**Gait trainer for early rehabilitation**

**Who and why**
- Rehabilitation clinics, for stroke and spinal patients who cannot yet stand. They should practise walking lying down, then ever more upright, with one therapist.

**Product**
- A stationary gait trainer: a tilting bed with a hanging vest and two powered legs that move hips, knees and ankles through a walking pattern in the air.

**Patient**
- Up to 150 kg: 1,500 N in the vest, or 800 N on one foot
- A moving leg counts as 10 kg at the sole
- Hip to knee 370 to 450 mm; knee to ankle 345 to 420 mm
- Thighs 160 to 190 mm across; trunk 900 to 1,250 mm round

**Motion**
- Bed from level to at least 75° within 60 s
- Hip 12° back to 40° forward, knee 0 to 70°, ankle 18° down to 15° up
- At toe-off: hip 12° back with the knee bent 35°
- 60 steps a minute at any bed angle

**Room and handling**
- Works in a bay 3.5 m long under a 2.7 m ceiling
- Rolls through a 1.4 m double door; at most 360 kg
- Lying height 800 mm or less, for transfer from a trolley

**Robustness and safety**
- Handholds at hip height, and any bar outside the covers, take 500 N; a snagged leg cord takes 200 N
- Emergency stop within reach on both sides; the patient can be laid flat without mains
- 230 V, 1,500 W
- IEC 60601-1 and IEC 80601-2-78
- Indoors, wiped with disinfectant

**Volume and making**
- 30 a year
- We have a general workshop for metal, plastics, wood, upholstery and electronics, and regular suppliers for casting, moulding, forging, gears, surface treatment and standard drives.

**Design reasoning**

**What the legs must lift**

The hardest case for the joints is the bed level with the links at their longest. I estimate the hip's load as 5 kg at 0.12 m, 7 at 0.38, 4 at 0.58, 3.4 at 0.83, 2 at 0.96 and the patient's 10 kg at 0.97 m. That is 20 kg m, or 196 N m. The same sum about the knee gives 77 N m. The ankle is worst in stance: 800 N on the ball of the foot, 133 mm ahead of the joint, asks 106 N m.

**Where the bed turns**

A pivot close under the pad would give a low bed. But its towers would then stand where the shanks swing back at toe-off. I put the pivot 515 mm behind the pad's face and 596 mm above the floor. With the hip 615 mm further up the bed, the pivot can hardly be lower: at 85° the hip is 1,260 mm up, and the longest leg with pointed toes reaches 1,067 mm below it. Even with the deck sunk to 163 mm, that leaves 30 mm at best. The price is a pad that lies 596 + 515 = 1,111 mm high when level.

**Raising 150 kg**

With the bed level, patient (150 kg at 0.7 m), bed (112 kg at 0.7 m) and legs (64 kg at 0.35 m) ask about 2,000 N m. A gearmotor for that on the pivot would fill a tower, and two actuators would have to keep in step. One self-locking 10 kN actuator on a central lever does it: the arm is 260 mm with the bed level, so it pulls with nearly 8 kN. Its 475 mm stroke at 12 mm/s takes 40 s from 0 to 85°. The lever's two plates grip the 80 mm square torque tube on three sides and are welded to it.

**Hanging the patient**

The vest hangs from a 32 x 4 mm stainless hoop. Each of its feet carries 750 N on an arm of about 320 mm: 240 N m, or 110 MPa. The vest's wings are set on the back panel by hook-and-loop, and tails in cam locks draw chest and waist tight. Padded groin straps carry the pelvis.

**Six joints**

All joints use flat strain wave units behind belts. In line, a 400 W servo would give the hip only 1.27 x 160 x 0.7 = 142 N m. A 20:30 belt raises that to 213. At the knee the belt is 20:20 and only folds the drive: a 135 mm motor in line would end 480 mm from the midline, and the folded unit ends at 398. The ankle's 100 W servo needs its 20:56 belt, for 0.32 x 100 x 2.8 x 0.7 = 62.7 N m; its drive may peak at 110.

At 4,000 rpm the joints reach 100, 240 and 85°/s. At 60 steps a minute the knee straightens by 60° in about 0.4 s, which peaks near 236°/s.

A link hung on the reducer alone would load its bearing with 800 N at 160 mm. So hip and knee links are forks, with a 6004 bearing on the inner side that takes 800 x 160 / 76 = 1.7 kN. Pins in arc slots end each joint's travel, and brakes hold all six joints without power.

**Legs that change length**

Each link slides on an 18 mm and a 12 mm rod, 82 mm apart. The foot lies inboard of both, so 800 N on it pulls the inner rod with 800 x 180 / 82 = 1,760 N. A hand lever presses each rod with perhaps 4.4 kN; at a friction of 0.15, two faces hold 1.3 kN. A plain clamp would slip. So the lever's cotter drives a steel pin into a pocket of the inner rod, one for every 5 mm, and clamps both rods in the same turn. If the outer rod's clamp held nothing, that rod would see 800 N at 98 mm, or 137 MPa. The pin presses with 4.4 kN into a pocket 5.2 mm across, which means over 200 MPa, so the rods are quenched and tempered 42CrMo4.

Thighs run from 360 to 460 mm, shanks from 335 to 430. For stout thighs the cuff moves inboard in 12 mm steps, and a screw-driven slide moves the whole leg out by as much.

**Thirty a year**

No injection mould or casting die pays at this number. Base and bed are welded from sawn tube and laser-cut plate, with holes wide enough for welding scatter in the covers. Joint plates are laser-cut 6061, with bearing seats and pilots finished on the mill. The domed covers of base and bed are vacuum-formed ABS, which asks for draft and round edges. Leg covers are printed PA12, since they wrap closely round drives and rods. Reducers, servos, torque sensors, encoders, profile rails, actuator, castors and buckles are bought.

**Power, cords and stopping**

Transformer, supplies, battery and computer lie in a tray in the base under a metal lid. One trunk crosses the tilt axis in a loop. Cords with plugs run from body to knee and from knee to ankle, so a leg comes off without rewiring. Both stop buttons act on two channels; either channel cuts the 48 V, the tilt drive and the current that holds the brakes open. A button lays the bed flat from the battery, without the computer.

**Building and service**

The base is welded and coated, then gets its tray and deck. The bed frame drops in on its pillow blocks, and beam and slides follow. Each leg is built on the bench and bolted to its carriage; only then come the hip motors with their belts, the lids and the levers. Pads, hoop, vest and rear covers go on last. The rear base cover parts in the middle, so each half draws out from under the actuator.

**Against the brief**

- Vest load, 1,500 N: met in the hoop, at 110 MPa where 304 yields at 205; the whole path to be proof-loaded.
- One foot, 800 N: rods hold in bending, with about 200 MPa at the outer one's cross holes against a yield of 750. Not shown for the ankle: its 106 N m lies just within its 110 N m peak, on an assumed lever, but above its 62 N m rating. Lever and duration must be worked out, and the drive enlarged if they ask more. Pockets and whole leg to be proof-loaded.
- Leg lengths: met. Thighs: met, 140 to 216 mm. Trunk: estimated at 850 to 1,400 mm, to be tested.
- Tilt: met, 85° in 40 s.
- Joint ranges: met singly, with hip -15 to 50°, knee 0 to 80°, ankle -25 to 20°.
- Toe-off: met. To keep heel and ankle off towers and apron, the controller limits the knee. With the hip 12° back it allows 48° up to 370/345 mm links and 35° up to 450/420 mm; only links set longer still stop at 32°. At 12° and 35° the longest leg's ankle lies 450 sin 12° + 420 sin 47° = 401 mm behind the hip and 727 mm below it. The pivot lies 595 mm behind and 615 mm below, so with the bed at 85° the ankle is 194 cos 5° + 112 sin 5° = 203 mm ahead of it. The heel cup's lower corner reaches 103 mm back from the ankle, to 100 mm ahead of the pivot, and with the leg set fully out it passes 17 mm inboard of the tower's face. The tower's edge is rounded to 15 mm about a line 76 mm ahead of the pivot, which leaves √((17 + 15)² + (100 - 76)²) - 15 = 25 mm. A 10 mm edge would leave 24.
- 60 steps a minute: missed with the bed level. The hip is fast enough (38° in 1 s peaks at 60°/s), the knee only on a guessed swing time; the ankle's 85°/s stretches a 22° push-off to 0.4 s. Acceleration adds about 16 kg m² x 3.3 rad/s² = 53 N m to the hip's 196, and about 3.6 kg m² x 32 rad/s² = 115 N m to the knee's 77. The reducers' inputs, as discs of 0.52 kg x 73 mm and 0.38 kg x 58 mm, count as 8.9 and 1.6 kg m² at the joints: 29 and 51 N m more. That makes 278 against the hip's peak of 260, and 243 against the knee's 200. The hip's current limit must rise, within its sensor's 300 N m; the knee needs a stronger, faster drive. Then to be tested.
- Bay: met, about 3.2 m from outstretched toes to the level hoop. Height: met, 2.39 m at its highest, near 68°.
- Door: met, 1.26 m over the floor locks.
- Mass: estimated at 280 to 320 kg, which passes; to be weighed.
- Lying height: missed, 1,111 mm. Loading and rescue need a hoist. Towers and bed rails must move outboard of the legs' sweep, so that the pivot can come within 800 - 596 = 204 mm of the pad's face. That lowers the hip by 27 mm at 85° and sinks the level body onto the stays and floor-lock levers and almost onto the deck, where it could crush a foot; so these, toe room, tilt lever, actuator, the frame's stiffness and the width at the door have to be worked out anew.
- Handholds: the rod sees 30 MPa at 500 N; its supports are to be proof-loaded. Outer bars: 500 N gives 131 MPa in the middle of a stay (500 N x 952 mm / 4) and at most 143 at a hoop foot (500 N x 630 mm), both below yield; their joints are to be proof-loaded.
- Cords: the knee's socket bar holds 200 N, with 48 MPa beside a hole (200 N x 129 mm / 4) against 240 for 6061-T6; the ankle's bar, held at one end, and the sockets in the body's 3 mm shell are to be tested.
- Stops on both sides: met, one beside each hip, 492 mm from the midline. Lowering without mains: provided, to be tested.
- Supply: met. 15 A at 48 V for the servos, 13 A at 24 V for the tilt and 100 W for the rest make 1,130 W, or about 1,260 W with a tenth lost. Both standards: to be tested.
- Disinfectant: open. The pads are vinyl, but fabric vest, straps and head cover and the cuffs' bare foam can soak it up; they need wipeable faces. ABS and PA12 are to be tried with the clinics' agents.

One more weak spot: with the thigh's lever fully open and the bed raised, about 16 kg of leg slides down by up to 100 mm. A polyurethane ring catches it, but the therapist must hold the leg first. Each thigh needs a hydraulic damper between rod block and knee guide, so that the leg can only sink slowly; its force and its room beside the rods have to be worked out.

The model that follows still has the inboard towers with their deep pivot, the undamped thighs and the weak knee drives. All three hold up its release.

design.py (build123d, millimetres) builds the pieces and their assembly, and ends with product, the parts list, where each made piece names the folder of its shop programs. Its other words: bodies: what moves as one, the first standing still; joins: how the copies of a body hold; joints: a tree, each at 0 in the pose drawn; stops: copies that meet at the end of a range; loops: pins that close a linkage; couples: gears, screws, belts and cables; followers: pushed along until they touch; springs: their two ends; order: each copy with the way it comes from, and how far; show: about six seconds of the product at work; carries: the load of its use; yearly: how many are made in a year; spec: the ratings, loads, sizes and flows of such a product; drives: what moves each axis; tools: tool points with their payload; harnesses: wires and cables with their ends, holds and runs, cut to length. Part 1 of 6:

FILE: design.py
"""Gait trainer: a tilting bed with a hanging vest and two powered legs (hip, knee, ankle)."""
import math
from collections import defaultdict, namedtuple
from contextlib import contextmanager
from functools import cache

from build123d import *


# x runs across the bed toward the patient's left, y backward, z up. The bed and each link have such
# a frame of their own, with its origin on the hip, knee or ankle axis. Outlines are chains of (u, v, radius).

# ---- Axes
TILT, TILT_RANGE = 68, (0, 85)  # from level
POSE = {"left": (-12, 42, 5), "right": (6, 2, -8)}  # hip, knee and ankle flexion
HIP_RANGE, KNEE_RANGE, ANKLE_RANGE = (-15, 50), (0, 80), (-25, 20)
THIGH, THIGH_TRAVEL = 370, (-10, 90)
SHANK, SHANK_TRAVEL = 345, (-10, 85)
WIDTH_TRAVEL = (-20, 40)
CLEAR = {3: 3.4, 4: 4.5, 5: 5.5, 6: 6.6, 8: 9, 10: 11, 16: 17.5}  # ISO 273 clearance holes
PITCH = {3: 0.5, 4: 0.7, 5: 0.8, 6: 1, 8: 1.25, 10: 1.5, 14: 2, 16: 2}

# ---- Base
FRAME_TUBE, THIN_TUBE, SQUARE_TUBE, LIGHT_TUBE = (40, 80, 5), (40, 80, 4), (80, 80, 5), (30, 50, 2.5)
BASE_X, BASE_FRONT, BASE_REAR, BASE_TOP = 277, -600, 1310, 165
BASE_MID = BASE_TOP - FRAME_TUBE[1] / 2
CROSS_HALF, CROSS_Y = 550, (BASE_FRONT + 40, BASE_REAR - 40)
CASTOR_X, CASTOR_H, CASTOR_HOLES, FOOT_X = (480, 415), 155, (80, 60), 335  # the rear pair swivels clear of the lock plates
CAP_TOP, CAP_T, PILLOW_X, PILLOW_H, PILLOW_BOLTS = 553, 15, 273, 42.9, 121  # UCP206 pillow block
PIVOT_Y, PIVOT_Z = 303, CAP_TOP + PILLOW_H
GUSSET, GUSSET_CROOK, GUSSET_T, GUSSET_R, GUSSET_RELIEF = (56, 90), (10, 5), 12, 40, 10  # far ends and inner corner, along rail and upright
ANCHOR, FORK_X, FORK_T, CLEVIS_HOLE = (1260, 250), 23, 10, 16.2  # tilt actuator's fixed eye
CLEVIS_D, CLEVIS_GROOVE, CLEVIS_SHIM = 16, (15.2, 1.1), 2  # DIN 471 groove; shims are picked to suit each welded fork
STAY_X, STAY_FOOT, STAY_TUBE, LOCK_PLATE_T = 559, (1130, 125), (25, 2.5), 12
STAY_END, STAY_SLEEVE = 19, (16, 2.5)
STAY_LENGTH = math.dist((PIVOT_Y, PIVOT_Z), STAY_FOOT)
LOCK_X, LOCK_Y, LOCK_BOLTS = STAY_X - STAY_TUBE[0] / 2, 1205, [(-25, 90), (25, 90)]
SHELL_WALL, PANEL_T, SEAM_GAP = 3, 4, 1
COVER_HOLE, RIVET_NUT_HOLE = 7, 7  # for M5; the covers' holes take up the scatter of the welded frames
PLINTH_RIM, PLINTH_DEPTH, PLINTH_SEAM, PLINTH_HALF, WING_HALF = 160, 48, 490, 385, 570
PLINTH_POST_X, PLINTH_POST_Y = 400, ((-340, -120, 100), (520,))
WELL_HALF, WELL_Y, BEARER, BEARER_Y = 232, (-505, 450), (20, 30, 2), (-435, -205, 25, 255)  # the deck is sunk under the feet and the tilt levers
# The front cover is only a skin: who steps on it stands on plywood, which lies on bearers in the well and on ribs over the rails
WELL_BOARD_T, WELL_BOARD_INSET, PLANK_T, PLANK_X, PLANK_Y, PLANK_NOTCH = 12, 12, 15, (245, 369), (-516, 484), (301, 180)
RIB_T, RIB_TIP, RIB_Y, STUB_LENGTH = 4, 8, (-480, -255, -30, 195, 420), 150
TRUNK_X = 58
TRUNK_WAY_X, TRUNK_WAY_Y = (TRUNK_X - 25, TRUNK_X + 25), (290, 426)
PLINTH_TOP = PLINTH_RIM + PLINTH_DEPTH
PLANK_Z, WELL_BOARD_Z = PLINTH_TOP - SHELL_WALL - PLANK_T, PLINTH_RIM - WELL_BOARD_T
STUB_END, STUB_AT = BASE_X - THIN_TUBE[0] / 2 - STUB_LENGTH, (RIB_Y[-1], WELL_BOARD_Z - BEARER[0] / 2)
TOWER_X, TOWER_DEPTH, TOWER_R, TOWER_FOOT, TOWER_SCREWS = 297, 54, 93, 209, (300, 480)
TRAY_Y, TRAY_WALL_X, TRAY_FLOOR, TRAY_T, TRAY_SCREW_Y = (540, 1215), BASE_X - 24, 88, 2.5, (580, 880, 1180)
TRAY_HALF, LID_Z, LID_Y, LID_T, LEDGE, SEAL_T = BASE_X + 20, BASE_TOP + TRAY_T + 30, (531, 1229), 3, (12, 4), 2
INLET_X, SCREEN_SOCKET_X, USB_SOCKET_X, TILT_GLAND_X, WALL_T = -60, 40, 90, 78, 2
TRANSFORMER_AT, EARTH_AT, EARTH_WASHER_T, TRAY_CLIP_Y = (-135, 1090), [(25, 1140), (50, 1120), (-200, 1198), (-5, 580)], 0.6, 552
FRAME_EARTH_X, BED_EARTH_AT = -225, (-40, -52)
TRAY_UNITS = {  # middle, size, screws apart
    "Servo supply": ((165, 1050), (127, 295, 41), (90, 240)), "Logic supply": ((-170, 865), (115, 215, 30), (50, 150)),
    "Computer": ((0, 900), (120, 150, 55), (100, 120)), "Inrush limiter": ((-12, 1110), (44, 80, 32), (30, 60))}
BATTERY, BATTERY_AT, BATTERY_BOLTS, BATTERY_PAD = (151, 130, 94), (-135, 615), (184, 36), (3, 0.5)  # two 12 V 7 Ah blocks; pad: thickness, squeeze
HOLDER_T, HOLDER_FEET, CRADLE_W, CRADLE_H = 1.5, (204, 60), 140, 30
COMPUTER_PORTS = {"supply": (30, 3), "CAN": (-16, 4)}  # place, ways in a row
POWER_BOARD, POWER_BOARD_AT, BED_BOARD, JOINT_BOARD = (200, 150), (110, 690), (130, 70), (46, 100)
BOARD_T, BOARD_EDGE, BOARD_LIFT = 1.6, 4, 6

# ---- Bed
BED_PIVOT, ACTUATOR_EYE = (595, -615), (834, -871)
RAIL_X, RAIL_Z, TORQUE_Z, TIE_Z = 325, (-655, 280), -430, 245
RAIL_IN, RAIL_OUT, RAIL_BACK = RAIL_X - 20, RAIL_X + 20, BED_PIVOT[0] + 40
JAW_SETBACK, JAW_PLAY, JAW_TIP, JAW_BACK = 1, 0.5, 12, (15, 25)  # the tilt levers' jaws end behind the front apron; their back: place, radius
CHEEK_T, CHEEK_FRONT, CHEEK_BACK, CHEEK_WAYS = 6, 168, 350, [(222, -80), (222, 80)]
SIDE_BAR, SIDE_BAR_Z, OUTRIGGER_Z = (70, 40, 2), (-650, -290), (-470, -330)
APRON_HALF, APRON_Z, APRON_SCREW_Z = 520, (-515, -158), (-370, -200)
BODY_HALF, BODY_Z, BODY_FACE, BODY_SEAM, BODY_SCREW_Z = 550, (-145, 345), 140, 390, (-80, 200)
BEAM_HALF, BEAM_H, BEAM_T, BEAM_TUBE_Z, BEAM_BOLT_X = 450, 244, 15, 95, (-410, -120, 120, 410)
BEAM_FACE = CHEEK_FRONT - BEAM_T
BODY_POSTS = [(x, z) for x in (-410, -110, 110, 410) for z in (-55, 55)]
WAY_Z, WAY_X, WAY_HOLES, RUNNER_X, RUNNER_HOLES = 80, 285, (-60, 0, 60), 272, (50, 32)  # size 20 profile rail
LEAD_Y, LEAD_PITCH, LEAD_X, NUT_X, JOURNAL_X, NUT_BLOCK, NUT_SCREWS = 225, 2, (282, 545), 320, 438, (20, 44), 17
BRACKET_SCREWS, NUT_SEAT, BUSH_SEAT, CLIP_REACH, CLIP_BORE = (-13, 13), 24, 16, 15, 13
STOP_AT, STOP_SCREWS, PENDANT_SOCKET, PENDANT_AT = (492, 72), [(-22, -27), (22, 27), (22, -27), (-22, 27)], (505, -95), (270, 120)
SWITCH_Y, SWITCHES, SWITCH_D = 345, {"Key switch": 60, "Reset button": 110, "Lowering button": 160}, 22  # on the body's left side
LEVEL_Z, LEVEL_SIZE, LEVEL_SCREW_X = 53, (56, 28, 18), (-23, 23)  # inclinometer
SHUTTER_X, SHUTTER_H, SHUTTER_LIFT, SHUTTER_T, SHUTTER_POSTS = (140, 224), 220, 10, 1.5, [(216, -20), (216, 20)]
BACK_FACE, BACK_SEAM, BACK_FOOT, BACK_TUBE_Z, PAD_SCREW_X, BACK_SCREW_X = 135, 300, 358, (400, 600), 200, 120
BACK_OUTLINE = [(305, 320, 40), (225, 600, 120), (125, 845, 60)]  # left half
PAD_OUTLINE = [(120, 260, 100), (262, 238, 45), (122, 330, 200), (122, 610, 200), (135, 860, 60)]  # left half
PAD_T, PAD_BOARD_T, CLOTH_T = 55, 15, 1
SEAT_HALF, SEAT_Z, SEAT_LIFT, SEAT_T, SEAT_POSTS = 160, (-70, 155), 25, 48, [(x, z) for x in (-85, 85) for z in (-48, 48)]
HEAD_OUTLINE, HEAD_T = [(85, 770, 55), (15, 880, 100)], 55
HOOP_FOOT, HOOP_LEAN, HOOP_HALF, HOOP_SIDE, HOOP_TOP, HOOP_SLOPE = (300, 522), 35, 375, 476, 630, 35
HOOP_D, HOOP_WALL, HOOP_BEND, HOOP_SEAT, SOCKET_D = 32, 4, 64, 16, 50
SOCKET_BORE, SOCKET_FLAT = 32.6, 12  # the flat sets the lean; both sockets are welded with the hoop in them
HANGER_X, HANGER_D, HANGER_BORE, HANGER_W, SWIVEL_DROP = 232, 54, 34, 24, 41
SLING_LEAN, BAIL_Z, HOOK_Z, BAR_R, WEB_T = 10, -40, (-215, -285), 3, 1.5
VEST_HALF, VEST_Y, VEST_Z, VEST_T, VEST_R, VEST_GAP, CHEST_Z = 195, (-165, 80), (135, 335), 4, 72, 66, 262
BUCKLE_BAR_X, TAB_LENGTH, BELT_BUCKLE_X, BELT_BUCKLE_Z = 34, 88, 101, 103
TAIL_BUCKLE, TAIL_LEAN, TAIL_LENGTH, TAIL_LIFT, TAIL_W, TAIL_BARS, WAIST_BAR_X = (-42, 69), -14, 118, 8, 15, 16, VEST_GAP - 7
ADJUSTER_Z, SMALL_BAR, PLY = (-148, -172), 4, WEB_T + 0.1  # lock bar and fixed bar; from one layer of webbing to the next
FOLD_R, VEST_EDGE = (SMALL_BAR + WEB_T) / 2, VEST_Y[0] + VEST_T / 2
# The vest fits 850 to 1400 round: its wings are set on the back panel by hook-and-loop, and chest and waist are drawn tight by tails in cam locks
VEST_FLANK, WING_END, VEST_LAP, HOOK_TAB_H = -40, 118, VEST_T + PLY, 150  # where the back panel and each wing end
VEST_INSIDE = VEST_Y[1] - VEST_LAP - VEST_T
FLAP_Y = VEST_INSIDE - WEB_T
RUNNING_PLY = WEB_T + 0.4
ADJUSTER_Y = -BAR_R - (WEB_T + RUNNING_PLY) / 2
TONGUE_DROP, TONGUE_REACH, GROIN_LEAN, GROIN_DEPTH, GROIN_R, WAIST_Z = 55, 15, 28, 150, 90, 211
GROIN_BACK, GROIN_PAD = FLAP_Y - 1.5 * WEB_T - VEST_EDGE, (50, VEST_T)
HEAD_STRAP_W, HEAD_FOLDS, HEAD_TAB_L, HEAD_LOOP_AT = 25, (25, 190), 80, (64, 840)

# ---- Legs: stations along the joint axes
LEG_X, SIDE_X, SIDE_T = 120, 198, 8
LINK_X, LINK_T, LINK_R = (214, 272), 8, 48
OUTPUT_X, DRIVE_T, SENSOR_T, PILOT_D, SPIGOT_D = 280, 10, 12, 50, 24
Reducer = namedtuple("Reducer", "d length output_d output_r flange_r screws turn stop_r")
REDUCERS = {"Hip": Reducer(126, 52, 91, 36, 57, 8, -18, 39), "Knee": Reducer(112, 43, 76, 28.5, 50, 6, 0, 43)}  # flat strain wave units 40 and 32
HIP_DRIVE_X, KNEE_DRIVE_X = (OUTPUT_X + reducer.length + SENSOR_T for reducer in REDUCERS.values())
ANKLE_SIDE_X, ANKLE_SIDE_T, ANKLE_DRIVE_X, ANKLE_DRIVE_T = 232, 12, 319, 8
SMALL_REDUCER_L, SMALL_FLANGE_R, SMALL_OUTPUT_R, SMALL_PILOT_D = 37, 37.5, 22, 32  # flat strain wave unit 25
BEARING, JOURNAL_D, BEARING_SEAT = (20, 42, 12), 20.01, 42.02  # 6004 on a k5 journal, in an H7 seat with retaining compound
ENCODER_D, ENCODER_T, ENCODER_SCREWS = 60, 9, [(-26, 0), (26, 0)]
STOP_PIN, ANKLE_STOP_R, ANKLE_STOP_SEAT, ANKLE_STOP_TIP = 12, 34, 16, 8
HIP_MOTOR, KNEE_MOTOR, ANKLE_MOTOR = (102, -33), (42, 96), (32, 67.5)
MOTOR_POSTS, MOTOR_PLATE_X, MOTOR_PLATE_T = [(-8, 37), (-8, -37), (60, -55), (104, 7)], HIP_DRIVE_X + 40, 6
NUT_PLATE, HIP_MOTOR_SLIDE = (60, 5), (-4, 1)  # slid inward, the hip motor's pulley enters a slack belt
BRAKE_D, BRAKE_L, BRAKE_R = 65, 34, 29
HIP_BELT_X, KNEE_BELT_X, ANKLE_BELT_X = HIP_DRIVE_X + 25, KNEE_DRIVE_X + 25, 339
MOTOR_TEETH, HIP_TEETH, KNEE_TEETH, ANKLE_TEETH, GUARD_GAP, GUARD_WALL, GUARD_FOOT = 20, 30, 20, 56, 5.5, 2, 8
HIP_BOARD, KNEE_BOARD, ANKLE_BOARD = (80, 0), (-15, 110), (-15, 88)
HIP_WIRE_HOLE, HIP_ENCODER_HOLE, KNEE_ENCODER_HOLE = (80, 42), (40, 44), (30, 48)
CARRIAGE_Y, CARRIAGE_H, CARRIAGE_SCREW_Z, CARRIAGE_GLAND_X = (107, 123), 208, (-56, 36, 56), 250
ROD_Y, OUTER_ROD, INNER_ROD = -66, (300, 18), (218, 12)  # x, diameter
ROD_PLAY, ROD_SCREW_Z, ROD_THREAD, GROOVE = 0.04, (-12, 12), 12, (11.5, 1.1)  # groove for a DIN 471 circlip
SLIDE_BUSH, ROD_SLOT = (18, 20, 12), (13.6, 12.2)  # the outer rod guides; the inner one runs in a slot, whose inner end is its seat
# One lever locks a pin into the inner rod, which so holds the length by form, and clamps both rods against play
COTTER_BORE, COTTER_FLOAT, COTTER_L, COTTER_CONE, COTTER_PROUD = 22, 0.4, 16, 15, 1
COTTER_LEAD, LEVER_STUD = 3.5, 40  # the cotter's 45 degree end runs the clamp pin home before its cone tightens
COTTER_SPRING, SPRING_SEAT = (9.2, 10.8, 8), 11.5  # bore, outside, fitted length; it lifts the cotter as the lever opens
CLAMP_PIN, CLAMP_PIN_BORE, CLAMP_PIN_FLAT, CLAMP_PIN_NOSE_R, CLAMP_PIN_STROKE = (8, 51.2), 8.2, 2, 1, 2.7  # from the cotter into the inner rod
LENGTH_STEP, POCKET_D, POCKET_PILOT = 5, 5.2, 1.5  # a 90 degree countersunk pocket in the inner rod for each tick of the scale; they overlap, and leave the pin's nose no land to stand on
BLOCK_L, BLOCK_Y, BLOCK_SCREW_Y, BLOCK_SCREW_Z = 66, (-80, -34), -42, (-22, 22)
OUTER_BLOCK_X, INNER_BLOCK_X, BLOCK_STEP_Y, WEB_GROOVE, WEB_GROOVE_Z = (280, 316), (204, 230), -53, (7, 3), (-30, -12, 0, 12, 30)
THIGH_PLATE, THIGH_BLOCK, THIGH_ROD = 165, -98, 387  # length, middle, length
SHANK_PLATE, SHANK_BLOCK, SHANK_ROD = 185, -152, 306
GUIDE_Y, GUIDE_H, GUIDE_GAP, GUIDE_FLOOR, LEVER_X, KNEE_GUIDE, ANKLE_GUIDE = (-79, -40), 50, (232, 260), -56, 282, 125, 75
TAIL_X, TAIL_BACK, TAIL_Z = 284, -53, -103  # the knee guide's tail carries its lower bush
DOWEL_BUSH, DOWEL_BUSH_SEAT, DOWEL_TIGHT = (6.4, 8, 12), 6, 0.01  # bore, outside, length; depth in a rod block or guide; m6 in a reamed hole
GUIDE_SCREWS, ANKLE_SIDE_SCREW_Z = [(-47, -17), (-47, 17)], (-19, -9, 9, 19)
KNEE_DOWELS, KNEE_PLAIN_SCREWS = [(-47, 17), (-66, -65)], [(-47, -17), (-70, 17)]
COLLAR_X, COLLAR_Y, COLLAR_H, COLLAR_SCREW_X = (209, 237), (-78, -57), 12, 231
BUFFER_D, BUFFER_BORE, BUFFER_L, BUFFER_BACK = 22, 11.5, 16, -53  # on each thigh's stop collar; it bulges as far as the back of its recess
SCALE_X, SCALE_Z, SCALE_T = (233, 258), (-52, 46), 3
COVER_WALL, COVER_FRONT, ROD_WAYS = 2.5, -87, [(OUTER_ROD[0], 10), (INNER_ROD[0], 10.5)]  # ways: x, radius
COTTER_Y = GUIDE_Y[0] - COTTER_PROUD
COTTER_LIFT, SPRING_FLOOR = COTTER_Y - COVER_FRONT - COVER_WALL, COTTER_Y + COTTER_L + COTTER_SPRING[2]  # the lid keeps the opened cotter in
KNEE_COVER_X, KNEE_COVER_TOP, KNEE_COVER_BACK, KNEE_LIP = (186, 398), 170, 78, -20
ANKLE_COVER_X, ANKLE_COVER_Z, ANKLE_COVER_BACK, ANKLE_SEAM, ANKLE_CROWN = (226, 354), (-47, 145), 58, -53, -79
KNEE_LID_SCREWS, KNEE_TUB_SCREW_X, KNEE_TUB_SCREW_Z, ANKLE_LID_SCREWS, ANKLE_TUB_SCREWS = (42, 85), (224, 275), 52, (6, 32), (18, 34)
HIP_TOP, HIP_COVER_BACK, HIP_COVER_SCREWS = 66, 136, (66, 90)
KNEE_IN, KNEE_OUT, ANKLE_IN, BODY_OUT, BUS_SOCKET = 250, 300, 288, (240, 320), (-10, 15)  # sockets of the legs' cords: places; rear end and mouth
SOCKET_BAR, SOCKET_BAR_SCREWS, KNEE_BAR_Z, ANKLE_BAR_Z = (10, 24), (-7, 7), 141, 112
LABEL_W, KNEE_LABEL_Z, ANKLE_LABEL_H, PANEL_SEAM, LID_CREASE, RECESS = 80, (137, 161), 42, ((228, 333), (50, 200)), 8, 0.6
GRIP_Z, GRIP_BAR_X, GRIP_SCREW_X, GRIP_SPARE_X, GRIP_SEAT = 106, (206, 293), (252, 276), 230, 16
GRIP_POST_X, GRIP_POST_T, GRIP_TIE_AT, GRIP_TIE = MOTOR_PLATE_X + MOTOR_PLATE_T, 8, (-41, 64), 12  # the grip lies on the side plate and on this post, and loads both edgewise
GRIP_POST_SCREWS = [(y, 53) for y in (-10, 13, 36)]  # into the motor plate
CUFF_BACK, CUFF_KNOB_Y, CUFF_DROP, CUFF_SCREW_X = 72, (-3, 37), 15, (-6, 6)
BRACKET_T, BRACKET_ARM, BRACKET_HOLE, BRACKET_PITCH, HEEL_T = 18, (14, 20), 8.4, 12, 4  # the arm's depth at its tip and root
Cuff = namedtuple("Cuff", "x limb flare height front")  # limb: the diameter that the saddle's floor seats; a thicker one lies on its flared flanks
THIGH_CUFF, SHANK_CUFF = Cuff(112, 140, 22, 70, 140), Cuff(124, 130, 8, 90, 116)
# For thighs of 140, 164, 188 and 216 across, the cuff is set inboard on its bracket and the width slide out by as much, so that each clears the knee cover
CUFF_SETTINGS = [THIGH_CUFF.x - k * BRACKET_PITCH for k in range(4)]
CUFF_FLAT, CUFF_WRAP, CUFF_T, LINER_T, LOOP_REACH = 14, 30, 4, 6, 26
SOLE, FOOT_W, FOOT_Y, FOOT_T, TREAD_T, FOOT_RIM, FOOT_SCREW_Z = -80, 130, (-205, 85), 5, 3, -42, -56
ARM_X, ARM_T, ARM_SQUARE, ARM_SCREWS = LEG_X + FOOT_W / 2, 15, 14, [(y, -52) for y in (-30, -10, 10)]
ARM_DOWEL, ARM_DOWEL_TIGHT, ARM_DOWELS = 8, 0.1, [(-36, -67), (12, -67)]  # coiled pins, not friction, carry the ankle's torque into the tray, and fill both holes
ANKLE_GUARD_R, ANKLE_GUARD_GAP, ANKLE_GUARD_SCREWS = 46.5, 1.5, [(-14, -18), (14, -18)]
HEEL_Y, INSTEP_Y, TOE_Y, INSTEP_ARCH, TOE_ARCH = 38, -72, -145, (15, 46), (-12, 28)  # arch: top, radius

X, Y, Z = Vector(1, 0, 0), Vector(0, 1, 0), Vector(0, 0, 1)
UP = (Align.CENTER, Align.CENTER, Align.MIN)


# ---- Sketch and feature helpers
def at_x(x, points):
    return [(x, y, z) for y, z in points]


def at_y(y, points):
    return [(x, y, z) for x, z in points]


def at_z(z, points):
    return [(x, y, z) for x, y in points]


def ring(r, count, start=0, centre=(0, 0)):
    turns = [math.radians(start + 360 * k / count) for k in range(count)]
    return [(centre[0] + r * math.cos(a), centre[1] + r * math.sin(a)) for a in turns]


def four(apart, centre=(0, 0)):
    return [(centre[0] + i * apart[0] / 2, centre[1] + j * apart[1] / 2) for i in (-1, 1) for j in (-1, 1)]


def board_holes(size, centre=(0, 0)):
    """At the corners, and on a long board half-way between them."""
    corners = four((size[0] - 2 * BOARD_EDGE, size[1] - 2 * BOARD_EDGE), centre)
    return corners + [(centre[0], y) for _, y in corners[:2] if size[0] > 150]


def bearing_of(point):
    return math.degrees(math.atan2(point[1], point[0]))


def oblong(u, v, r):
    return [(u[0] + r, v[0] + r, r), (u[1] - r, v[0] + r, r), (u[1] - r, v[1] - r, r), (u[0] + r, v[1] - r, r)]


def both_sides(half):
    return half + [(-u, v, r) for u, v, r in reversed(half)]


def grown(chain, by):
    return [(u, v, r + by) for u, v, r in chain]


def taut(chain, closed):
    """Lines and arcs of a string led anticlockwise round circles; a negative radius turns it the other way."""
    runs = []
    for a, b in zip(chain, chain[1:] + chain[:closed]):
        turn = math.atan2(b[1] - a[1], b[0] - a[0]) - math.acos((a[2] - b[2]) / math.dist(a[:2], b[:2]))
        out = Vector(math.cos(turn), math.sin(turn))
        runs.append(Edge.make_line(Vector(a[:2]) + out * a[2], Vector(b[:2]) + out * b[2]))
    edges = []
    for run, after in zip(runs, runs[1:] + runs[:closed]):
        edges += [run, Edge.make_tangent_arc(run @ 1, run % 1, after @ 0)]
    return edges if closed else edges + runs[-1:]


def outline(chain):
    return Face(Wire(taut(chain, True)))


def strip(chain, t):
    """Section of a strip t thick, bent along an open chain whose ends have no radius."""
    one, other = taut(grown(chain, t / 2), False), taut(grown(chain, -t / 2), False)
    face = Face(Wire([*one, Edge.make_line(one[-1] @ 1, other[-1] @ 1), *reversed(other), Edge.make_line(other[0] @ 0, one[0] @ 0)]))
    return face if face.normal_at().Z > 0 else -face


def stepped(steps, lead=0.5):
    """(radius, z) along a shaft of (diameter, length) steps, with a lead-in on each outer corner."""
    points, z, radii = [], 0, [0, *(d / 2 for d, _ in steps), 0]
    for (_, length), before, r, after in zip(steps, radii, radii[1:], radii[2:]):
        points += [(r - lead, z), (r, z + lead)] if r - before > lead else [(r, z)]
        z += length
        points += [(r, z - lead), (r - lead, z)] if r - after > lead else [(r, z)]
    return points


def shaft(steps, start=0, lead=0.5):
    points = [(r, z + start) for r, z in stepped(steps, lead)]
    with BuildSketch(Plane.XZ) as half:
        Polygon((0, start), *points, (0, points[-1][1]), align=None)
    revolve(half.sketch, Axis.Z)


def block(x, y, z, mode=Mode.ADD):
    with Locations((min(x), min(y), min(z))):
        Box(abs(x[1] - x[0]), abs(y[1] - y[0]), abs(z[1] - z[0]), align=Align.MIN, mode=mode)


def span(size, middle=0):
    return middle - size / 2, middle + size / 2


def pegs(points, way, d, length, mode=Mode.ADD):
    with Locations(*[Plane(origin=p, z_dir=way) for p in points]):
        Cylinder(d / 2, length, align=UP, mode=mode)


def holes(points, way, d, depth):
    pegs(points, way, d, depth, Mode.SUBTRACT)


def pierce(points, d):
    with Locations(*points):
        Circle(d / 2, mode=Mode.SUBTRACT)


def prism(face, plane, reach, mode=Mode.ADD):
    extrude(plane.offset(reach[0]) * face, amount=reach[1] - reach[0], dir=plane.z_dir, mode=mode)


def hexagon(flats, reach, mode=Mode.ADD):
    with BuildSketch() as six:
        RegularPolygon(flats / 2, 6, major_radius=False)
    prism(six.face(), Plane.XY, reach, mode)


def box_tube(size, plane, middle, reach):
    w, h, wall = size
    with BuildSketch() as section:
        with Locations(middle):
            RectangleRounded(w, h, 2 * wall)
            RectangleRounded(w - 2 * wall, h - 2 * wall, wall, mode=Mode.SUBTRACT)
    prism(section.face(), plane, reach)


def round_tube(size, reach):
    with BuildSketch() as section:
        Circle(size[0] / 2)
        Circle(size[0] / 2 - size[1], mode=Mode.SUBTRACT)
    prism(section.face(), Plane.XY, reach)


def on_edge(size):
    return size[1], size[0], size[2]


def dome(form, inset=0, start=0):
    """A drafted, round-edged lump (rim, crown, depth, edge radius) from z = start up, less inset all round."""
    rim, crown, depth, edge = form
    with BuildPart() as lump:
        for z in (start, depth - inset):
            chain = [tuple(p + (q - p) * z / depth for p, q in zip(a, b)) for a, b in zip(rim, crown)]
            with BuildSketch(Plane.XY.offset(z)):
                add(outline(grown(chain, -inset)))
        loft(ruled=True)
        fillet(lump.edges().group_by(Axis.Z)[-1], edge - inset)
    return lump.part


def drafted(rim, depth, edge, draft=3):
    return rim, grown(rim, -depth * math.tan(math.radians(draft))), depth, edge


def formed(form, wall=SHELL_WALL, lump=dome):
    add(lump(form))
    add(lump(form, wall, -1), mode=Mode.SUBTRACT)


def other_hand(left):
    with BuildPart() as right:
        mirror(left, about=Plane.YZ)
    return right.part


# ---- Base pieces
def make_base_rail():
    with BuildPart() as rail:
        box_tube(on_edge(THIN_TUBE), Plane.ZX, (BASE_MID, 0), (BASE_FRONT, BASE_REAR))
        holes([(0, y, BASE_TOP) for y in sum(PLINTH_POST_Y, TRAY_SCREW_Y)], -Z, 5, 8)
    return rail.part


def cross_tube(size):
    box_tube(on_edge(size), Plane.YZ, (0, 0), span(2 * CROSS_HALF))
    holes([(s * PLINTH_POST_X, 0, 20) for s in (-1, 1)], -Z, 5, 8)


def make_front_cross_tube():
    with BuildPart() as tube:
        cross_tube(THIN_TUBE)
        holes([(s * FOOT_X, 0, -20) for s in (-1, 1)], Z, 20, 8)
    return tube.part


def make_rear_cross_tube():
    with BuildPart() as tube:
        cross_tube(FRAME_TUBE)
        holes([(FRAME_EARTH_X, -40, 0)], Y, 5, 8)
        holes([(TILT_GLAND_X, 0, 20)], -Z, 16, 8)  # the actuator's lead leaves the closed bay here
        holes([(TILT_GLAND_X, 0, -20)], Z, 24, 8)
    return tube.part


def make_deck_bearer():
    with BuildPart() as tube:
        box_tube(on_edge(BEARER), Plane.YZ, (0, 0), span(2 * BASE_X - FRAME_TUBE[0]))
        holes([(0, 0, 0)], Z, RIVET_NUT_HOLE, BEARER[0])
    return tube.part


def make_deck_stub():
    with BuildPart() as tube:  # the trunk passes between the two
        box_tube(on_edge(BEARER), Plane.YZ, (0, 0), span(STUB_LENGTH))
    return tube.part


def make_deck_rib():
    (inner, outer), side = PLANK_X, BASE_X + THIN_TUBE[0] / 2
    with BuildPart() as rib:  # welded to the rail's top and outer side
        with BuildSketch(Plane.XZ):
            Polygon((inner, PLANK_Z), (inner, PLANK_Z - RIB_TIP), (BASE_X - 12, BASE_TOP), (side, BASE_TOP), (side, BASE_MID), (side + RIB_TIP, BASE_MID),
                    (outer, PLANK_Z - RIB_TIP), (outer, PLANK_Z), align=None)
        extrude(amount=RIB_T / 2, both=True)
    return rib.part


def make_upright():
    with BuildPart() as tube:
        box_tube(FRAME_TUBE, Plane.XY, (0, 0), (BASE_TOP, CAP_TOP - CAP_T))
        holes([(-20, 0, z) for z in TOWER_SCREWS], X, 5, 40)
    return tube.part


def make_upright_cap():
    with BuildPart() as cap:
        with BuildSketch():
            RectangleRounded(48, 170, 5)
            pierce([(0, y) for y in span(PILLOW_BOLTS)], 14)
        extrude(amount=CAP_T)
    return cap.part


def make_gusset():
    (length, height), (limb, toe) = GUSSET, GUSSET_CROOK
    with BuildPart() as gusset:  # its hollow edge runs out in a low toe, which bends with the rail's thin wall
        with BuildSketch(Plane.YZ) as side:
            Polygon((GUSSET_RELIEF, 0), (length, 0), (length, toe), GUSSET_CROOK, (limb, height), (0, height), (0, GUSSET_RELIEF), align=None)
            fillet(side.vertices().sort_by_distance(GUSSET_CROOK)[0], GUSSET_R)
        extrude(amount=GUSSET_T / 2, both=True)
    return gusset.part


def castor_plate(x, inner, feet):
    with BuildPart() as plate:
        with BuildSketch():
            add(outline(oblong((inner, x + 52), span(108), 8)))
            pierce(four(CASTOR_HOLES, (x, 0)), 8)
            for foot in feet:
                pierce([(foot, 0)], CLEAR[16])
        extrude(amount=(BASE_TOP - CASTOR_H) / 2, both=True)
    return plate.part


def make_castor_plate():
    return castor_plate(CASTOR_X[0], FOOT_X - 28, [FOOT_X])


def make_rear_castor_plate():
    return castor_plate(CASTOR_X[1], CASTOR_X[1] - 52, [])


def make_anchor_lug():
    root = BASE_TOP + FRAME_TUBE[0]
    with BuildPart() as lug:
        with BuildSketch(Plane.YZ):
            add(outline([(CROSS_Y[1] - 32, root + 2, 2), (CROSS_Y[1] + 32, root + 2, 2), (*ANCHOR, 24)]))
            pierce([ANCHOR], CLEVIS_HOLE)
        extrude(amount=FORK_T / 2, both=True)
    return lug.part


def make_lock_plate():
    with BuildPart() as plate:
        with BuildSketch(Plane.YZ):
            Polygon((STAY_FOOT[0] - 25, 70), (BASE_REAR - 8, 70), (BASE_REAR - 8, BASE_TOP), (BASE_REAR - 72, BASE_TOP),
                    (BASE_REAR - 85, 150), (STAY_FOOT[0] - 25, 150), align=None)
            pierce([STAY_FOOT], 10)
            pierce([(LOCK_Y + y, z) for y, z in LOCK_BOLTS], CLEAR[8])
        extrude(amount=LOCK_PLATE_T / 2, both=True)
    return plate.part


def make_inlet_panel():
    r, face, floor = 1.5 * WALL_T, BASE_REAR + WALL_T / 2, BASE_TOP - FRAME_TUBE[1] - 1.5 * WALL_T
    with BuildPart() as panel:  # its foot meets the tray, so that no hand reaches the mains terminals from below
        prism(strip([(TRAY_Y[1] + 2, floor, 0), (face - r, floor + r, r), (face, BASE_TOP + 20, 0)], WALL_T), Plane.YZ, span(2 * BASE_X + FRAME_TUBE[0]))
        with BuildSketch(Plane.XZ.offset(-BASE_REAR)):
            with Locations((INLET_X, BASE_MID)):
                RectangleRounded(47.5, 27.5, 1)  # IEC 60320 C14 inlet with fuse and switch
            with Locations((SCREEN_SOCKET_X, BASE_MID), (USB_SOCKET_X, BASE_MID)):
                Circle(11)
        extrude(amount=-WALL_T, mode=Mode.SUBTRACT)
    return panel.part


def make_bulkhead():
    with BuildPart() as wall:  # shuts the front end of the tray
        with BuildSketch(Plane.XZ):
            add(outline(oblong(span(2 * BASE_X - FRAME_TUBE[0]), (TRAY_FLOOR - TRAY_T, LID_Z), 3)))
            add(outline(oblong(span(2 * TRAY_HALF), (BASE_TOP, LID_Z), 3)))
            add(outline(oblong(span(36, TRUNK_X), span(60, TRAY_FLOOR), 12)), mode=Mode.SUBTRACT)
        extrude(amount=WALL_T)
    return wall.part


TRAY_BOLTS = EARTH_AT + [(TRUNK_X + CLIP_REACH, TRAY_CLIP_Y)] + four(BATTERY_BOLTS, BATTERY_AT)
TRAY_VENTS = [oblong(span(65, TRAY_Y[0] + 57.5 + 80 * k), span(8, LID_Z - 13), 3) for k in range(8)]  # under the lid's eaves


def make_electrical_tray():
    r = 1.5 * TRAY_T
    low, high, rim = TRAY_FLOOR - TRAY_T / 2, BASE_TOP + TRAY_T / 2, TRAY_HALF - TRAY_T / 2
    half = [(TRAY_WALL_X - r, low + r, r), (TRAY_WALL_X + r, high - r, -r), (rim - r, high + r, r), (rim, LID_Z, 0)]
    with BuildPart() as tray:
        prism(strip([(-u, v, k) for u, v, k in reversed(half)] + half, TRAY_T), Plane.XZ, (-TRAY_Y[1], -TRAY_Y[0]))
        for vent in TRAY_VENTS:
            prism(outline(vent), Plane.YZ, span(2 * TRAY_HALF), Mode.SUBTRACT)
        holes([(s * BASE_X, y, BASE_TOP) for s in (-1, 1) for y in TRAY_SCREW_Y], Z, CLEAR[5], TRAY_T)
        holes(at_z(TRAY_FLOOR, [p for middle, _, apart in TRAY_UNITS.values() for p in four(apart, middle)]), -Z, CLEAR[4], TRAY_T)
        holes(at_z(TRAY_FLOOR, board_holes(POWER_BOARD, POWER_BOARD_AT)), -Z, 3, TRAY_T)
        holes(at_z(TRAY_FLOOR, [TRANSFORMER_AT]), -Z, CLEAR[8], TRAY_T)
        holes(at_z(TRAY_FLOOR, TRAY_BOLTS), -Z, CLEAR[5], TRAY_T)
    return tray.part


def make_battery_cradle():
    r = 1.5 * HOLDER_T
    side = BATTERY[1] / 2 + r
    with BuildPart() as cradle:  # its ends hold the battery fore and aft, and the strap's legs sideways
        prism(strip(both_sides([(-side, CRADLE_H, 0), (r - side, r - HOLDER_T / 2, r)]), HOLDER_T), Plane.YZ, span(CRADLE_W))
        block(*map(span, HOLDER_FEET), (-HOLDER_T, 0))
        holes(at_z(0, four(BATTERY_BOLTS)), -Z, CLEAR[5], HOLDER_T)
    return cradle.part


def make_battery_strap():
    r, (pad, squeeze) = 1.5 * HOLDER_T, BATTERY_PAD
    side, top = (BATTERY[0] + 1 + HOLDER_T) / 2, BATTERY[2] + pad - squeeze + HOLDER_T / 2
    with BuildPart() as strap:
        prism(strip(both_sides([(HOLDER_FEET[0] / 2, HOLDER_T / 2, 0), (side + r, HOLDER_T / 2 + r, -r), (side - r, top - r, r)]), HOLDER_T), Plane.XZ, span(HOLDER_FEET[1]))
        holes(at_z(0, four(BATTERY_BOLTS)), Z, CLEAR[5], HOLDER_T)
    return strap.part


TRAY_SCREWS = [(s * BASE_X, y) for s in (-1, 1) for y in TRAY_SCREW_Y]


def make_tray_lid():
    with BuildPart() as lid:  # shuts the mains bay against hands, feet and spills, and slides out sideways
        with BuildSketch():
            add(outline(oblong(span(2 * TRAY_HALF + 8), LID_Y, 4)))
            pierce(TRAY_SCREWS, CLEAR[5])
        extrude(amount=LID_T)
    return lid.part


def flat_strip(length, width, t):
    with BuildPart() as flat:
        Box(length, width, t, align=UP)
    return flat.part


def make_lid_ledge():
    return flat_strip(2 * TRAY_HALF, *LEDGE)


def make_lid_seal():
    return flat_strip(2 * TRAY_HALF, LEDGE[0], SEAL_T + 1)  # squeezed by a third


def make_battery_pad():
    return flat_strip(CRADLE_W, HOLDER_FEET[1] - 10, BATTERY_PAD[0])


def make_seam_strip():
    return flat_strip(40, LID_Y[1] - LID_Y[0] - 20, PLINTH_RIM + PLINTH_DEPTH - SHELL_WALL - LID_Z - LID_T + 1.5)  # carries the edges of the cover's halves


def make_stay():
    with BuildPart() as stay:
        round_tube(STAY_TUBE, (-STAY_END, STAY_LENGTH + STAY_END))
        holes([(-15, 0, 0), (-15, 0, STAY_LENGTH)], X, STAY_SLEEVE[0] + 0.5, 30)
    return stay.part


def make_stay_sleeve():
    with BuildPart() as sleeve:
        round_tube(STAY_SLEEVE, span(SIDE_BAR[0] - 2 * SIDE_BAR[2]))  # keeps the pivot bolt from crushing the side bar
    return sleeve.part


def make_stay_foot_sleeve():
    with BuildPart() as sleeve:
        round_tube(STAY_SLEEVE, (0, STAY_TUBE[0] + 0.2))
    return sleeve.part


PLINTH_FORM = drafted(both_sides([
    (WING_HALF - 35, BASE_FRONT + 10, 35), (WING_HALF - 35, BASE_FRONT + 80, 35), (PLINTH_HALF + 70, BASE_FRONT + 200, -70),
    (PLINTH_HALF + 70, BASE_REAR - 200, -70), (WING_HALF - 35, BASE_REAR - 80, 35), (WING_HALF - 35, BASE_REAR - 10, 35)]), PLINTH_DEPTH, 12, 5)
WELL_FORM = drafted(oblong(span(2 * WELL_HALF), WELL_Y, 60), PLINTH_DEPTH - SHELL_WALL, 12, 10)
FRONT_PLINTH_WINDOWS, TRUNK_WINDOW = [oblong(span(53, x), span(176, PIVOT_Y), 6) for x in (-PILLOW_X, PILLOW_X)], oblong(TRUNK_WAY_X, TRUNK_WAY_Y, 20)
WELL_SCREWS = [(0, y) for y in BEARER_Y]
REAR_PLINTH_VENTS = [oblong(span(56, 330), span(8, 760 + 24 * k), 3.5) for k in range(14)]  # beside the tray, so that nothing drips into it
ANCHOR_WINDOW = oblong((-12, TILT_GLAND_X + 16), (CROSS_Y[1] - 38, CROSS_Y[1] + 40), 6)
TOWER_FORM = drafted([(30 - TOWER_R, TOWER_FOOT - 40, 30), (TOWER_R - 30, TOWER_FOOT - 40, 30), (0, PIVOT_Z, TOWER_R)], TOWER_DEPTH, 15)  # its round edge clears the longest leg's heel at toe-off


def plinth_posts(end):
    return [(s * BASE_X, y) for s in (-1, 1) for y in PLINTH_POST_Y[end]]


def cross_tube_screws(end):
    return [(s * PLINTH_POST_X, CROSS_Y[end]) for s in (-1, 1)]


def sunk_dome(form, inset=0, start=0):
    with BuildPart() as deck:
        add(dome(form, inset, start))
        add(dome(WELL_FORM, -inset, -1).mirror(Plane.XY.offset(PLINTH_DEPTH / 2)), mode=Mode.SUBTRACT)
        fillet(deck.faces().sort_by(Axis.Z)[-1].inner_wires()[0].edges(), WELL_FORM[3] - inset)
    return deck.part


def plinth_cover(end, windows, lump=dome):
    with BuildPart() as cover:
        formed(PLINTH_FORM, lump=lump)
        split(bisect_by=Plane.ZX.offset(span(2, PLINTH_SEAM)[end]), keep=(Keep.BOTTOM, Keep.TOP)[end])
        for window in windows:
            prism(outline(window), Plane.XY, (-1, PLINTH_DEPTH + 1), Mode.SUBTRACT)
        holes(at_z(PLINTH_DEPTH, plinth_posts(end) + cross_tube_screws(end)), -Z, COVER_HOLE, 5)
    return cover.part


def make_front_base_cover():
    with BuildPart() as cover:
        add(plinth_cover(0, FRONT_PLINTH_WINDOWS + [TRUNK_WINDOW], sunk_dome))
        holes(at_z(SHELL_WALL, WELL_SCREWS), -Z, COVER_HOLE, 5)
    return cover.part


def make_well_board():
    *corners, last = grown(WELL_FORM[0], -WELL_BOARD_INSET)
    (near, far), rear = TRUNK_WAY_X, WELL_Y[1] - WELL_BOARD_INSET
    notch = [(far + 8, rear - 8, 8), (TRUNK_X, TRUNK_WAY_Y[0] + far - TRUNK_X, TRUNK_X - far), (near - 8, rear - 8, 8)]
    with BuildPart() as board:
        with BuildSketch():
            add(outline([*corners, *notch, last]))
            pierce(WELL_SCREWS, COVER_HOLE)
        extrude(amount=WELL_BOARD_T)
    return board.part


def make_ledge_plank():
    inner, notch, (front, rear) = PLANK_X[0], PLANK_NOTCH[0], span(PLANK_NOTCH[1], PIVOT_Y)
    round_upright = [(inner + 6, rear + 6, 6), (notch - 6, rear - 6, -6), (notch - 6, front + 6, -6), (inner + 6, front - 6, 6)]
    with BuildPart() as plank:
        with BuildSketch():
            add(outline(oblong(PLANK_X, PLANK_Y, 6) + round_upright))
            pierce([(BASE_X, y) for y in PLINTH_POST_Y[0]], 6)
        extrude(amount=PLANK_T / 2, both=True)
    return plank.part


@cache
def make_rear_base_cover_left():
    with BuildPart() as half:  # each half draws out sideways from under the tilt actuator
        add(plinth_cover(1, REAR_PLINTH_VENTS + [ANCHOR_WINDOW]))
        split(bisect_by=Plane.YZ.offset(SEAM_GAP / 2))
    return half.part


def make_rear_base_cover_right():
    return other_hand(make_rear_base_cover_left())


def make_tower_cover():
    with BuildPart() as cover:
        formed(TOWER_FORM)
        split(bisect_by=Plane.ZX.offset(TOWER_FOOT))
        holes([(0, z, TOWER_DEPTH) for z in TOWER_SCREWS], -Z, CLEAR[5], 5)
    return cover.part


def make_tower_panel():
    with BuildPart() as panel:
        with BuildSketch(Plane.YZ):
            add(outline(TOWER_FORM[0]))
            add(outline([(0, PIVOT_Z, 18), (0, PIVOT_Z + 2 * TOWER_R, 18)]), mode=Mode.SUBTRACT)  # the tilt pin drops in here
            pierce([(0, z) for z in TOWER_SCREWS], CLEAR[5])
        extrude(amount=PANEL_T / 2, both=True)
        split(bisect_by=Plane.XY.offset(TOWER_FOOT))
    return panel.part


# ---- Bed pieces
TILT_PIN = [(29.99, 100)]
OUTRIGGER = [(30, STAY_X - SIDE_BAR[0] / 2 - RAIL_OUT), (20, SIDE_BAR[0] - SIDE_BAR[2])]  # its spigot reaches the side bar's outer wall
HOOP_SOCKET = [(29.8, CHEEK_T), (SOCKET_D, HOOP_HALF + 26 - RAIL_IN)]
HANGER = [(HANGER_D, HANGER_W)]
SIDE_BAR_SLOTS = [oblong(span(28), (SIDE_BAR_Z[0] - 10, BED_PIVOT[1] + reach), 9) for reach in (45, 90)]  # front and rear wall


def make_bed_rail():
    with BuildPart() as rail:
        box_tube(FRAME_TUBE, Plane.XY, (0, 0), RAIL_Z)
        holes([(-20, 0, BED_PIVOT[1])], X, 30.2, 40)
        holes([(0, -40, z) for z in APRON_SCREW_Z], Y, 5, 80)
        holes([(0, 40, z) for z in BODY_SCREW_Z], -Y, 5, 8)
    return rail.part


def make_tilt_pin():
    with BuildPart() as pin:
        shaft(TILT_PIN, lead=1)
    return pin.part


def make_torque_tube():
    with BuildPart() as tube:
        box_tube(SQUARE_TUBE, Plane.YZ, (0, 0), span(2 * RAIL_IN))
        holes([(TRUNK_X + CLIP_REACH, 40, 0)], -Y, 5, 6)
    return tube.part


def make_tie_tube():
    with BuildPart() as tube:
        box_tube(LIGHT_TUBE, Plane.YZ, (0, 0), span(2 * RAIL_IN))
    return tube.part


def make_tilt_lever():
    (low, top), reach, (behind, r) = span(SQUARE_TUBE[1], TORQUE_Z), SQUARE_TUBE[0] / 2 - JAW_SETBACK, JAW_BACK
    with BuildPart() as lever:  # its jaws take the torque tube on three sides, and are welded full into the flares at its front corners
        with BuildSketch(Plane.YZ):
            add(outline([(BED_PIVOT[0] - reach + JAW_TIP, top, JAW_TIP), (BED_PIVOT[0], low, reach), (*ACTUATOR_EYE, 24), (RAIL_BACK + behind, top, r)]))
            add(outline(oblong((BED_PIVOT[0] - 80, RAIL_BACK), (low, top + JAW_PLAY), 7)), mode=Mode.SUBTRACT)
            pierce([ACTUATOR_EYE], CLEVIS_HOLE)
        extrude(amount=FORK_T / 2, both=True)
    return lever.part

def make_cheek():
    low, top, lap = -BEAM_TUBE_Z - 35, BACK_TUBE_Z[1] + 30, BED_PIVOT[0]
    with BuildPart() as cheek:
        with BuildSketch(Plane.YZ):
            add(outline([(CHEEK_FRONT + 4, low + 4, 4), (lap - 10, low + 15, 10), (lap - 10, RAIL_Z[1] - 20, 10),
                         (CHEEK_BACK + 40, 335, -40), (CHEEK_BACK - 4, top - 4, 4), (CHEEK_FRONT + 4, top - 4, 4)]))
            with Locations((CHEEK_FRONT, -BEAM_TUBE_Z), (CHEEK_FRONT, BEAM_TUBE_Z)):
                Rectangle(2 * LIGHT_TUBE[0], LIGHT_TUBE[1] + 0.4, mode=Mode.SUBTRACT)
            for window in (oblong((CHEEK_FRONT - 20, LEAD_Y + 35), span(80), 12), oblong((300, 495), (-75, 215), 30), oblong((208, 310), (260, 470), 25)):
                add(outline(window), mode=Mode.SUBTRACT)
            with BuildSketch(mode=Mode.PRIVATE) as seat:
                Circle(15)
                split(bisect_by=Plane.YZ.offset(SOCKET_FLAT + 0.1), keep=Keep.BOTTOM)
            with Locations(HOOP_FOOT):
                add(seat.sketch, rotation=90 + HOOP_LEAN, mode=Mode.SUBTRACT)
            pierce(CHEEK_WAYS, 22)
        extrude(amount=CHEEK_T / 2, both=True)
    return cheek.part


def make_beam_tube():
    with BuildPart() as tube:
        box_tube(LIGHT_TUBE, Plane.YZ, (0, 0), span(2 * BEAM_HALF))
        holes([(x, -15, 0) for x in BEAM_BOLT_X], Y, CLEAR[8], 5)
        holes([(x, 15, 0) for x in BEAM_BOLT_X], -Y, 14, 5)  # the screw's head passes the rear wall
    return tube.part


def make_back_tube():
    with BuildPart() as tube:
        box_tube(LIGHT_TUBE, Plane.YZ, (0, 0), span(2 * RAIL_IN + 16))
        holes([(s * PAD_SCREW_X, -15, 0) for s in (-1, 1)], Y, CLEAR[6], 5)
        holes([(s * PAD_SCREW_X, 15, 0) for s in (-1, 1)], -Y, 11, 5)  # the screw's head passes the rear wall
        holes([(s * BACK_SCREW_X, 15, 0) for s in (-1, 1)], -Y, RIVET_NUT_HOLE, 5)
    return tube.part


def make_outrigger():
    with BuildPart() as bar:
        shaft(OUTRIGGER)
        holes([(0, 0, OUTRIGGER[0][1] + OUTRIGGER[1][1])], -Z, 10, 28)
    return bar.part


def make_side_bar_left():
    with BuildPart() as bar:
        box_tube(SIDE_BAR, Plane.XY, (0, 0), SIDE_BAR_Z)
        holes([(-35, 0, z) for z in OUTRIGGER_Z], X, CLEAR[10], 70)
        holes([(-35, 0, z) for z in OUTRIGGER_Z], X, 22, 5)
        holes([(-35, 0, BED_PIVOT[1])], X, 10.2, 70)
        for slot, reach in zip(SIDE_BAR_SLOTS, ((0, 30), (-30, 0))):
            prism(outline(slot), Plane.XZ, reach, Mode.SUBTRACT)
    return bar.part


def make_side_bar_right():
    return other_hand(make_side_bar_left())


def make_hoop_socket():
    seat = HOOP_HALF - RAIL_IN + CHEEK_T
    with BuildPart() as socket:
        shaft(HOOP_SOCKET, lead=1)
        block(span(SOCKET_D), (SOCKET_FLAT, SOCKET_D), (0, CHEEK_T), Mode.SUBTRACT)
        holes([(0, -HOOP_SEAT, seat)], Y, SOCKET_BORE, SOCKET_D)
        holes([(0, 0, seat)], Z, CLEAR[8], 30)
        holes([(0, 0, seat)], -Z, 8, 36)
    return socket.part


HOOP_FLAT = HOOP_HALF - (HOOP_TOP - HOOP_SIDE) / math.tan(math.radians(HOOP_SLOPE))
HOOP_PATH = [(HOOP_HALF, -HOOP_SEAT), (HOOP_HALF, HOOP_SIDE), (HOOP_FLAT, HOOP_TOP), (-HOOP_FLAT, HOOP_TOP), (-HOOP_HALF, HOOP_SIDE), (-HOOP_HALF, -HOOP_SEAT)]
HANGER_SEAT = Pos(HANGER_X, HOOP_SIDE + (HOOP_HALF - HANGER_X) * math.tan(math.radians(HOOP_SLOPE))) * Rot(0, 0, -HOOP_SLOPE)


def make_hoop():
    with BuildPart() as hoop:
        with BuildLine() as path:
            FilletPolyline(*HOOP_PATH, radius=HOOP_BEND)
        with BuildSketch(Plane(origin=HOOP_PATH[0], z_dir=Y)):
            Circle(HOOP_D / 2)
            Circle(HOOP_D / 2 - HOOP_WALL, mode=Mode.SUBTRACT)
        sweep(path=path.wire())
        holes([(s * HOOP_HALF - 20, 0, 0) for s in (-1, 1)], X, CLEAR[8], 40)
        at, up = HANGER_SEAT.position, Plane(HANGER_SEAT).y_dir
        for s in (-1, 1):  # each knob's tip enters the tube, so that its collar can't slide
            holes([(s * at.X, at.Y, 0)], (s * up.X, up.Y, 0), 8.5, HOOP_D)
    return hoop.part


def make_hanger_collar():
    with BuildPart() as collar:
        shaft(HANGER, lead=1)
        holes([(0, 0, 0)], Z, HANGER_BORE, HANGER_W)
        holes([(0, -HANGER_D, HANGER_W / 2)], Y, 8, 2 * HANGER_D)
    return collar.part


def make_hip_beam():
    slot = (NUT_X - NUT_BLOCK[0] / 2 + WIDTH_TRAVEL[0], NUT_X + NUT_BLOCK[0] / 2 + WIDTH_TRAVEL[1])  # its ends stop the nut bracket
    with BuildPart() as beam:
        with BuildSketch(Plane.XZ):
            RectangleRounded(2 * BEAM_HALF, BEAM_H, 10)
            for s in (-1, 1):
                add(outline(oblong(sorted(s * x for x in slot), span(NUT_BLOCK[1] + 10), 4)), mode=Mode.SUBTRACT)
                add(outline([(s * (CARRIAGE_GLAND_X + WIDTH_TRAVEL[0] - 15), 0, 14), (s * NUT_X, 0, 14)]), mode=Mode.SUBTRACT)
                pierce([(s * (WAY_X + x), z) for x in WAY_HOLES for z in (-WAY_Z, WAY_Z)], 5)
                pierce([(s * JOURNAL_X, z) for z in BRACKET_SCREWS], CLEAR[6])
            pierce([(x, z) for x in BEAM_BOLT_X for z in (-BEAM_TUBE_Z, BEAM_TUBE_Z)], 8)
            pierce(BODY_POSTS + [BED_EARTH_AT], 5)
            pierce(SEAT_POSTS, CLEAR[6])
            pierce([(x, LEVEL_Z) for x in LEVEL_SCREW_X], 4)
            pierce(board_holes(BED_BOARD), 3)
        extrude(amount=BEAM_T)
    return beam.part


def screw_bracket(foot, bore, nut_screws):
    with BuildPart() as bracket:
        block(span(NUT_BLOCK[0]), (foot, LEAD_Y + 24), span(NUT_BLOCK[1]))
        chamfer(bracket.edges().filter_by(Axis.X).group_by(Axis.Y)[-1], 8)
        holes([(-10, LEAD_Y, 0)], X, bore, NUT_BLOCK[0])
        holes([(0, foot, z) for z in BRACKET_SCREWS], Y, 6, 18)
        for y in nut_screws:
            holes([(-10, LEAD_Y + y, 0)], X, 4, NUT_BLOCK[0])
    return bracket.part


def make_nut_bracket():
    return screw_bracket(CARRIAGE_Y[1], NUT_SEAT, (-NUT_SCREWS, NUT_SCREWS))


def make_screw_bearing():
    return screw_bracket(CHEEK_FRONT, BUSH_SEAT, ())


BODY_CROWN = oblong(span(2 * BODY_HALF), BODY_Z, 24)
BODY_DEPTH, BODY_FLARE = BODY_SEAM - BODY_FACE, 12
BODY_FORM = (grown(BODY_CROWN, BODY_FLARE), BODY_CROWN, BODY_DEPTH, 14)
REAR_FORM = drafted(BODY_FORM[0], RAIL_BACK + PANEL_T - BODY_SEAM - SEAM_GAP, 20)
BODY_WINDOWS = [oblong(span(192, s * WAY_X), span(212), 8) for s in (-1, 1)]
CHEEK_SLOTS = [oblong(span(14, s * (RAIL_IN - CHEEK_T / 2)), (-10, BODY_SEAM - CHEEK_FRONT + 5), 5) for s in (-1, 1)]
RAIL_SLOTS, RAIL_NOTCHES = ([oblong(span(46, x), reach, 5) for x in (-RAIL_X, RAIL_X)] for reach in ((-10, REAR_FORM[2] - 8), (BODY_Z[0] - 20, BODY_Z[0] + 26)))
BACK_FORMS = [drafted(both_sides(BACK_OUTLINE), depth, edge) for depth, edge in ((BACK_SEAM - BACK_FACE, 20), (CHEEK_BACK + LIGHT_TUBE[0] + SHELL_WALL - BACK_SEAM - SEAM_GAP, 22))]
SEAT_FORM, PAD_SCREWS = drafted(oblong(span(2 * SEAT_HALF), SEAT_Z, 45), SEAT_T, 25, 1), [(s * PAD_SCREW_X, z) for s in (-1, 1) for z in BACK_TUBE_Z]
SOCKET_NOTCH = [(HOOP_FOOT[1], -10, SOCKET_D / 2 + 1), (HOOP_FOOT[1], 0, SOCKET_D / 2 + 1)]
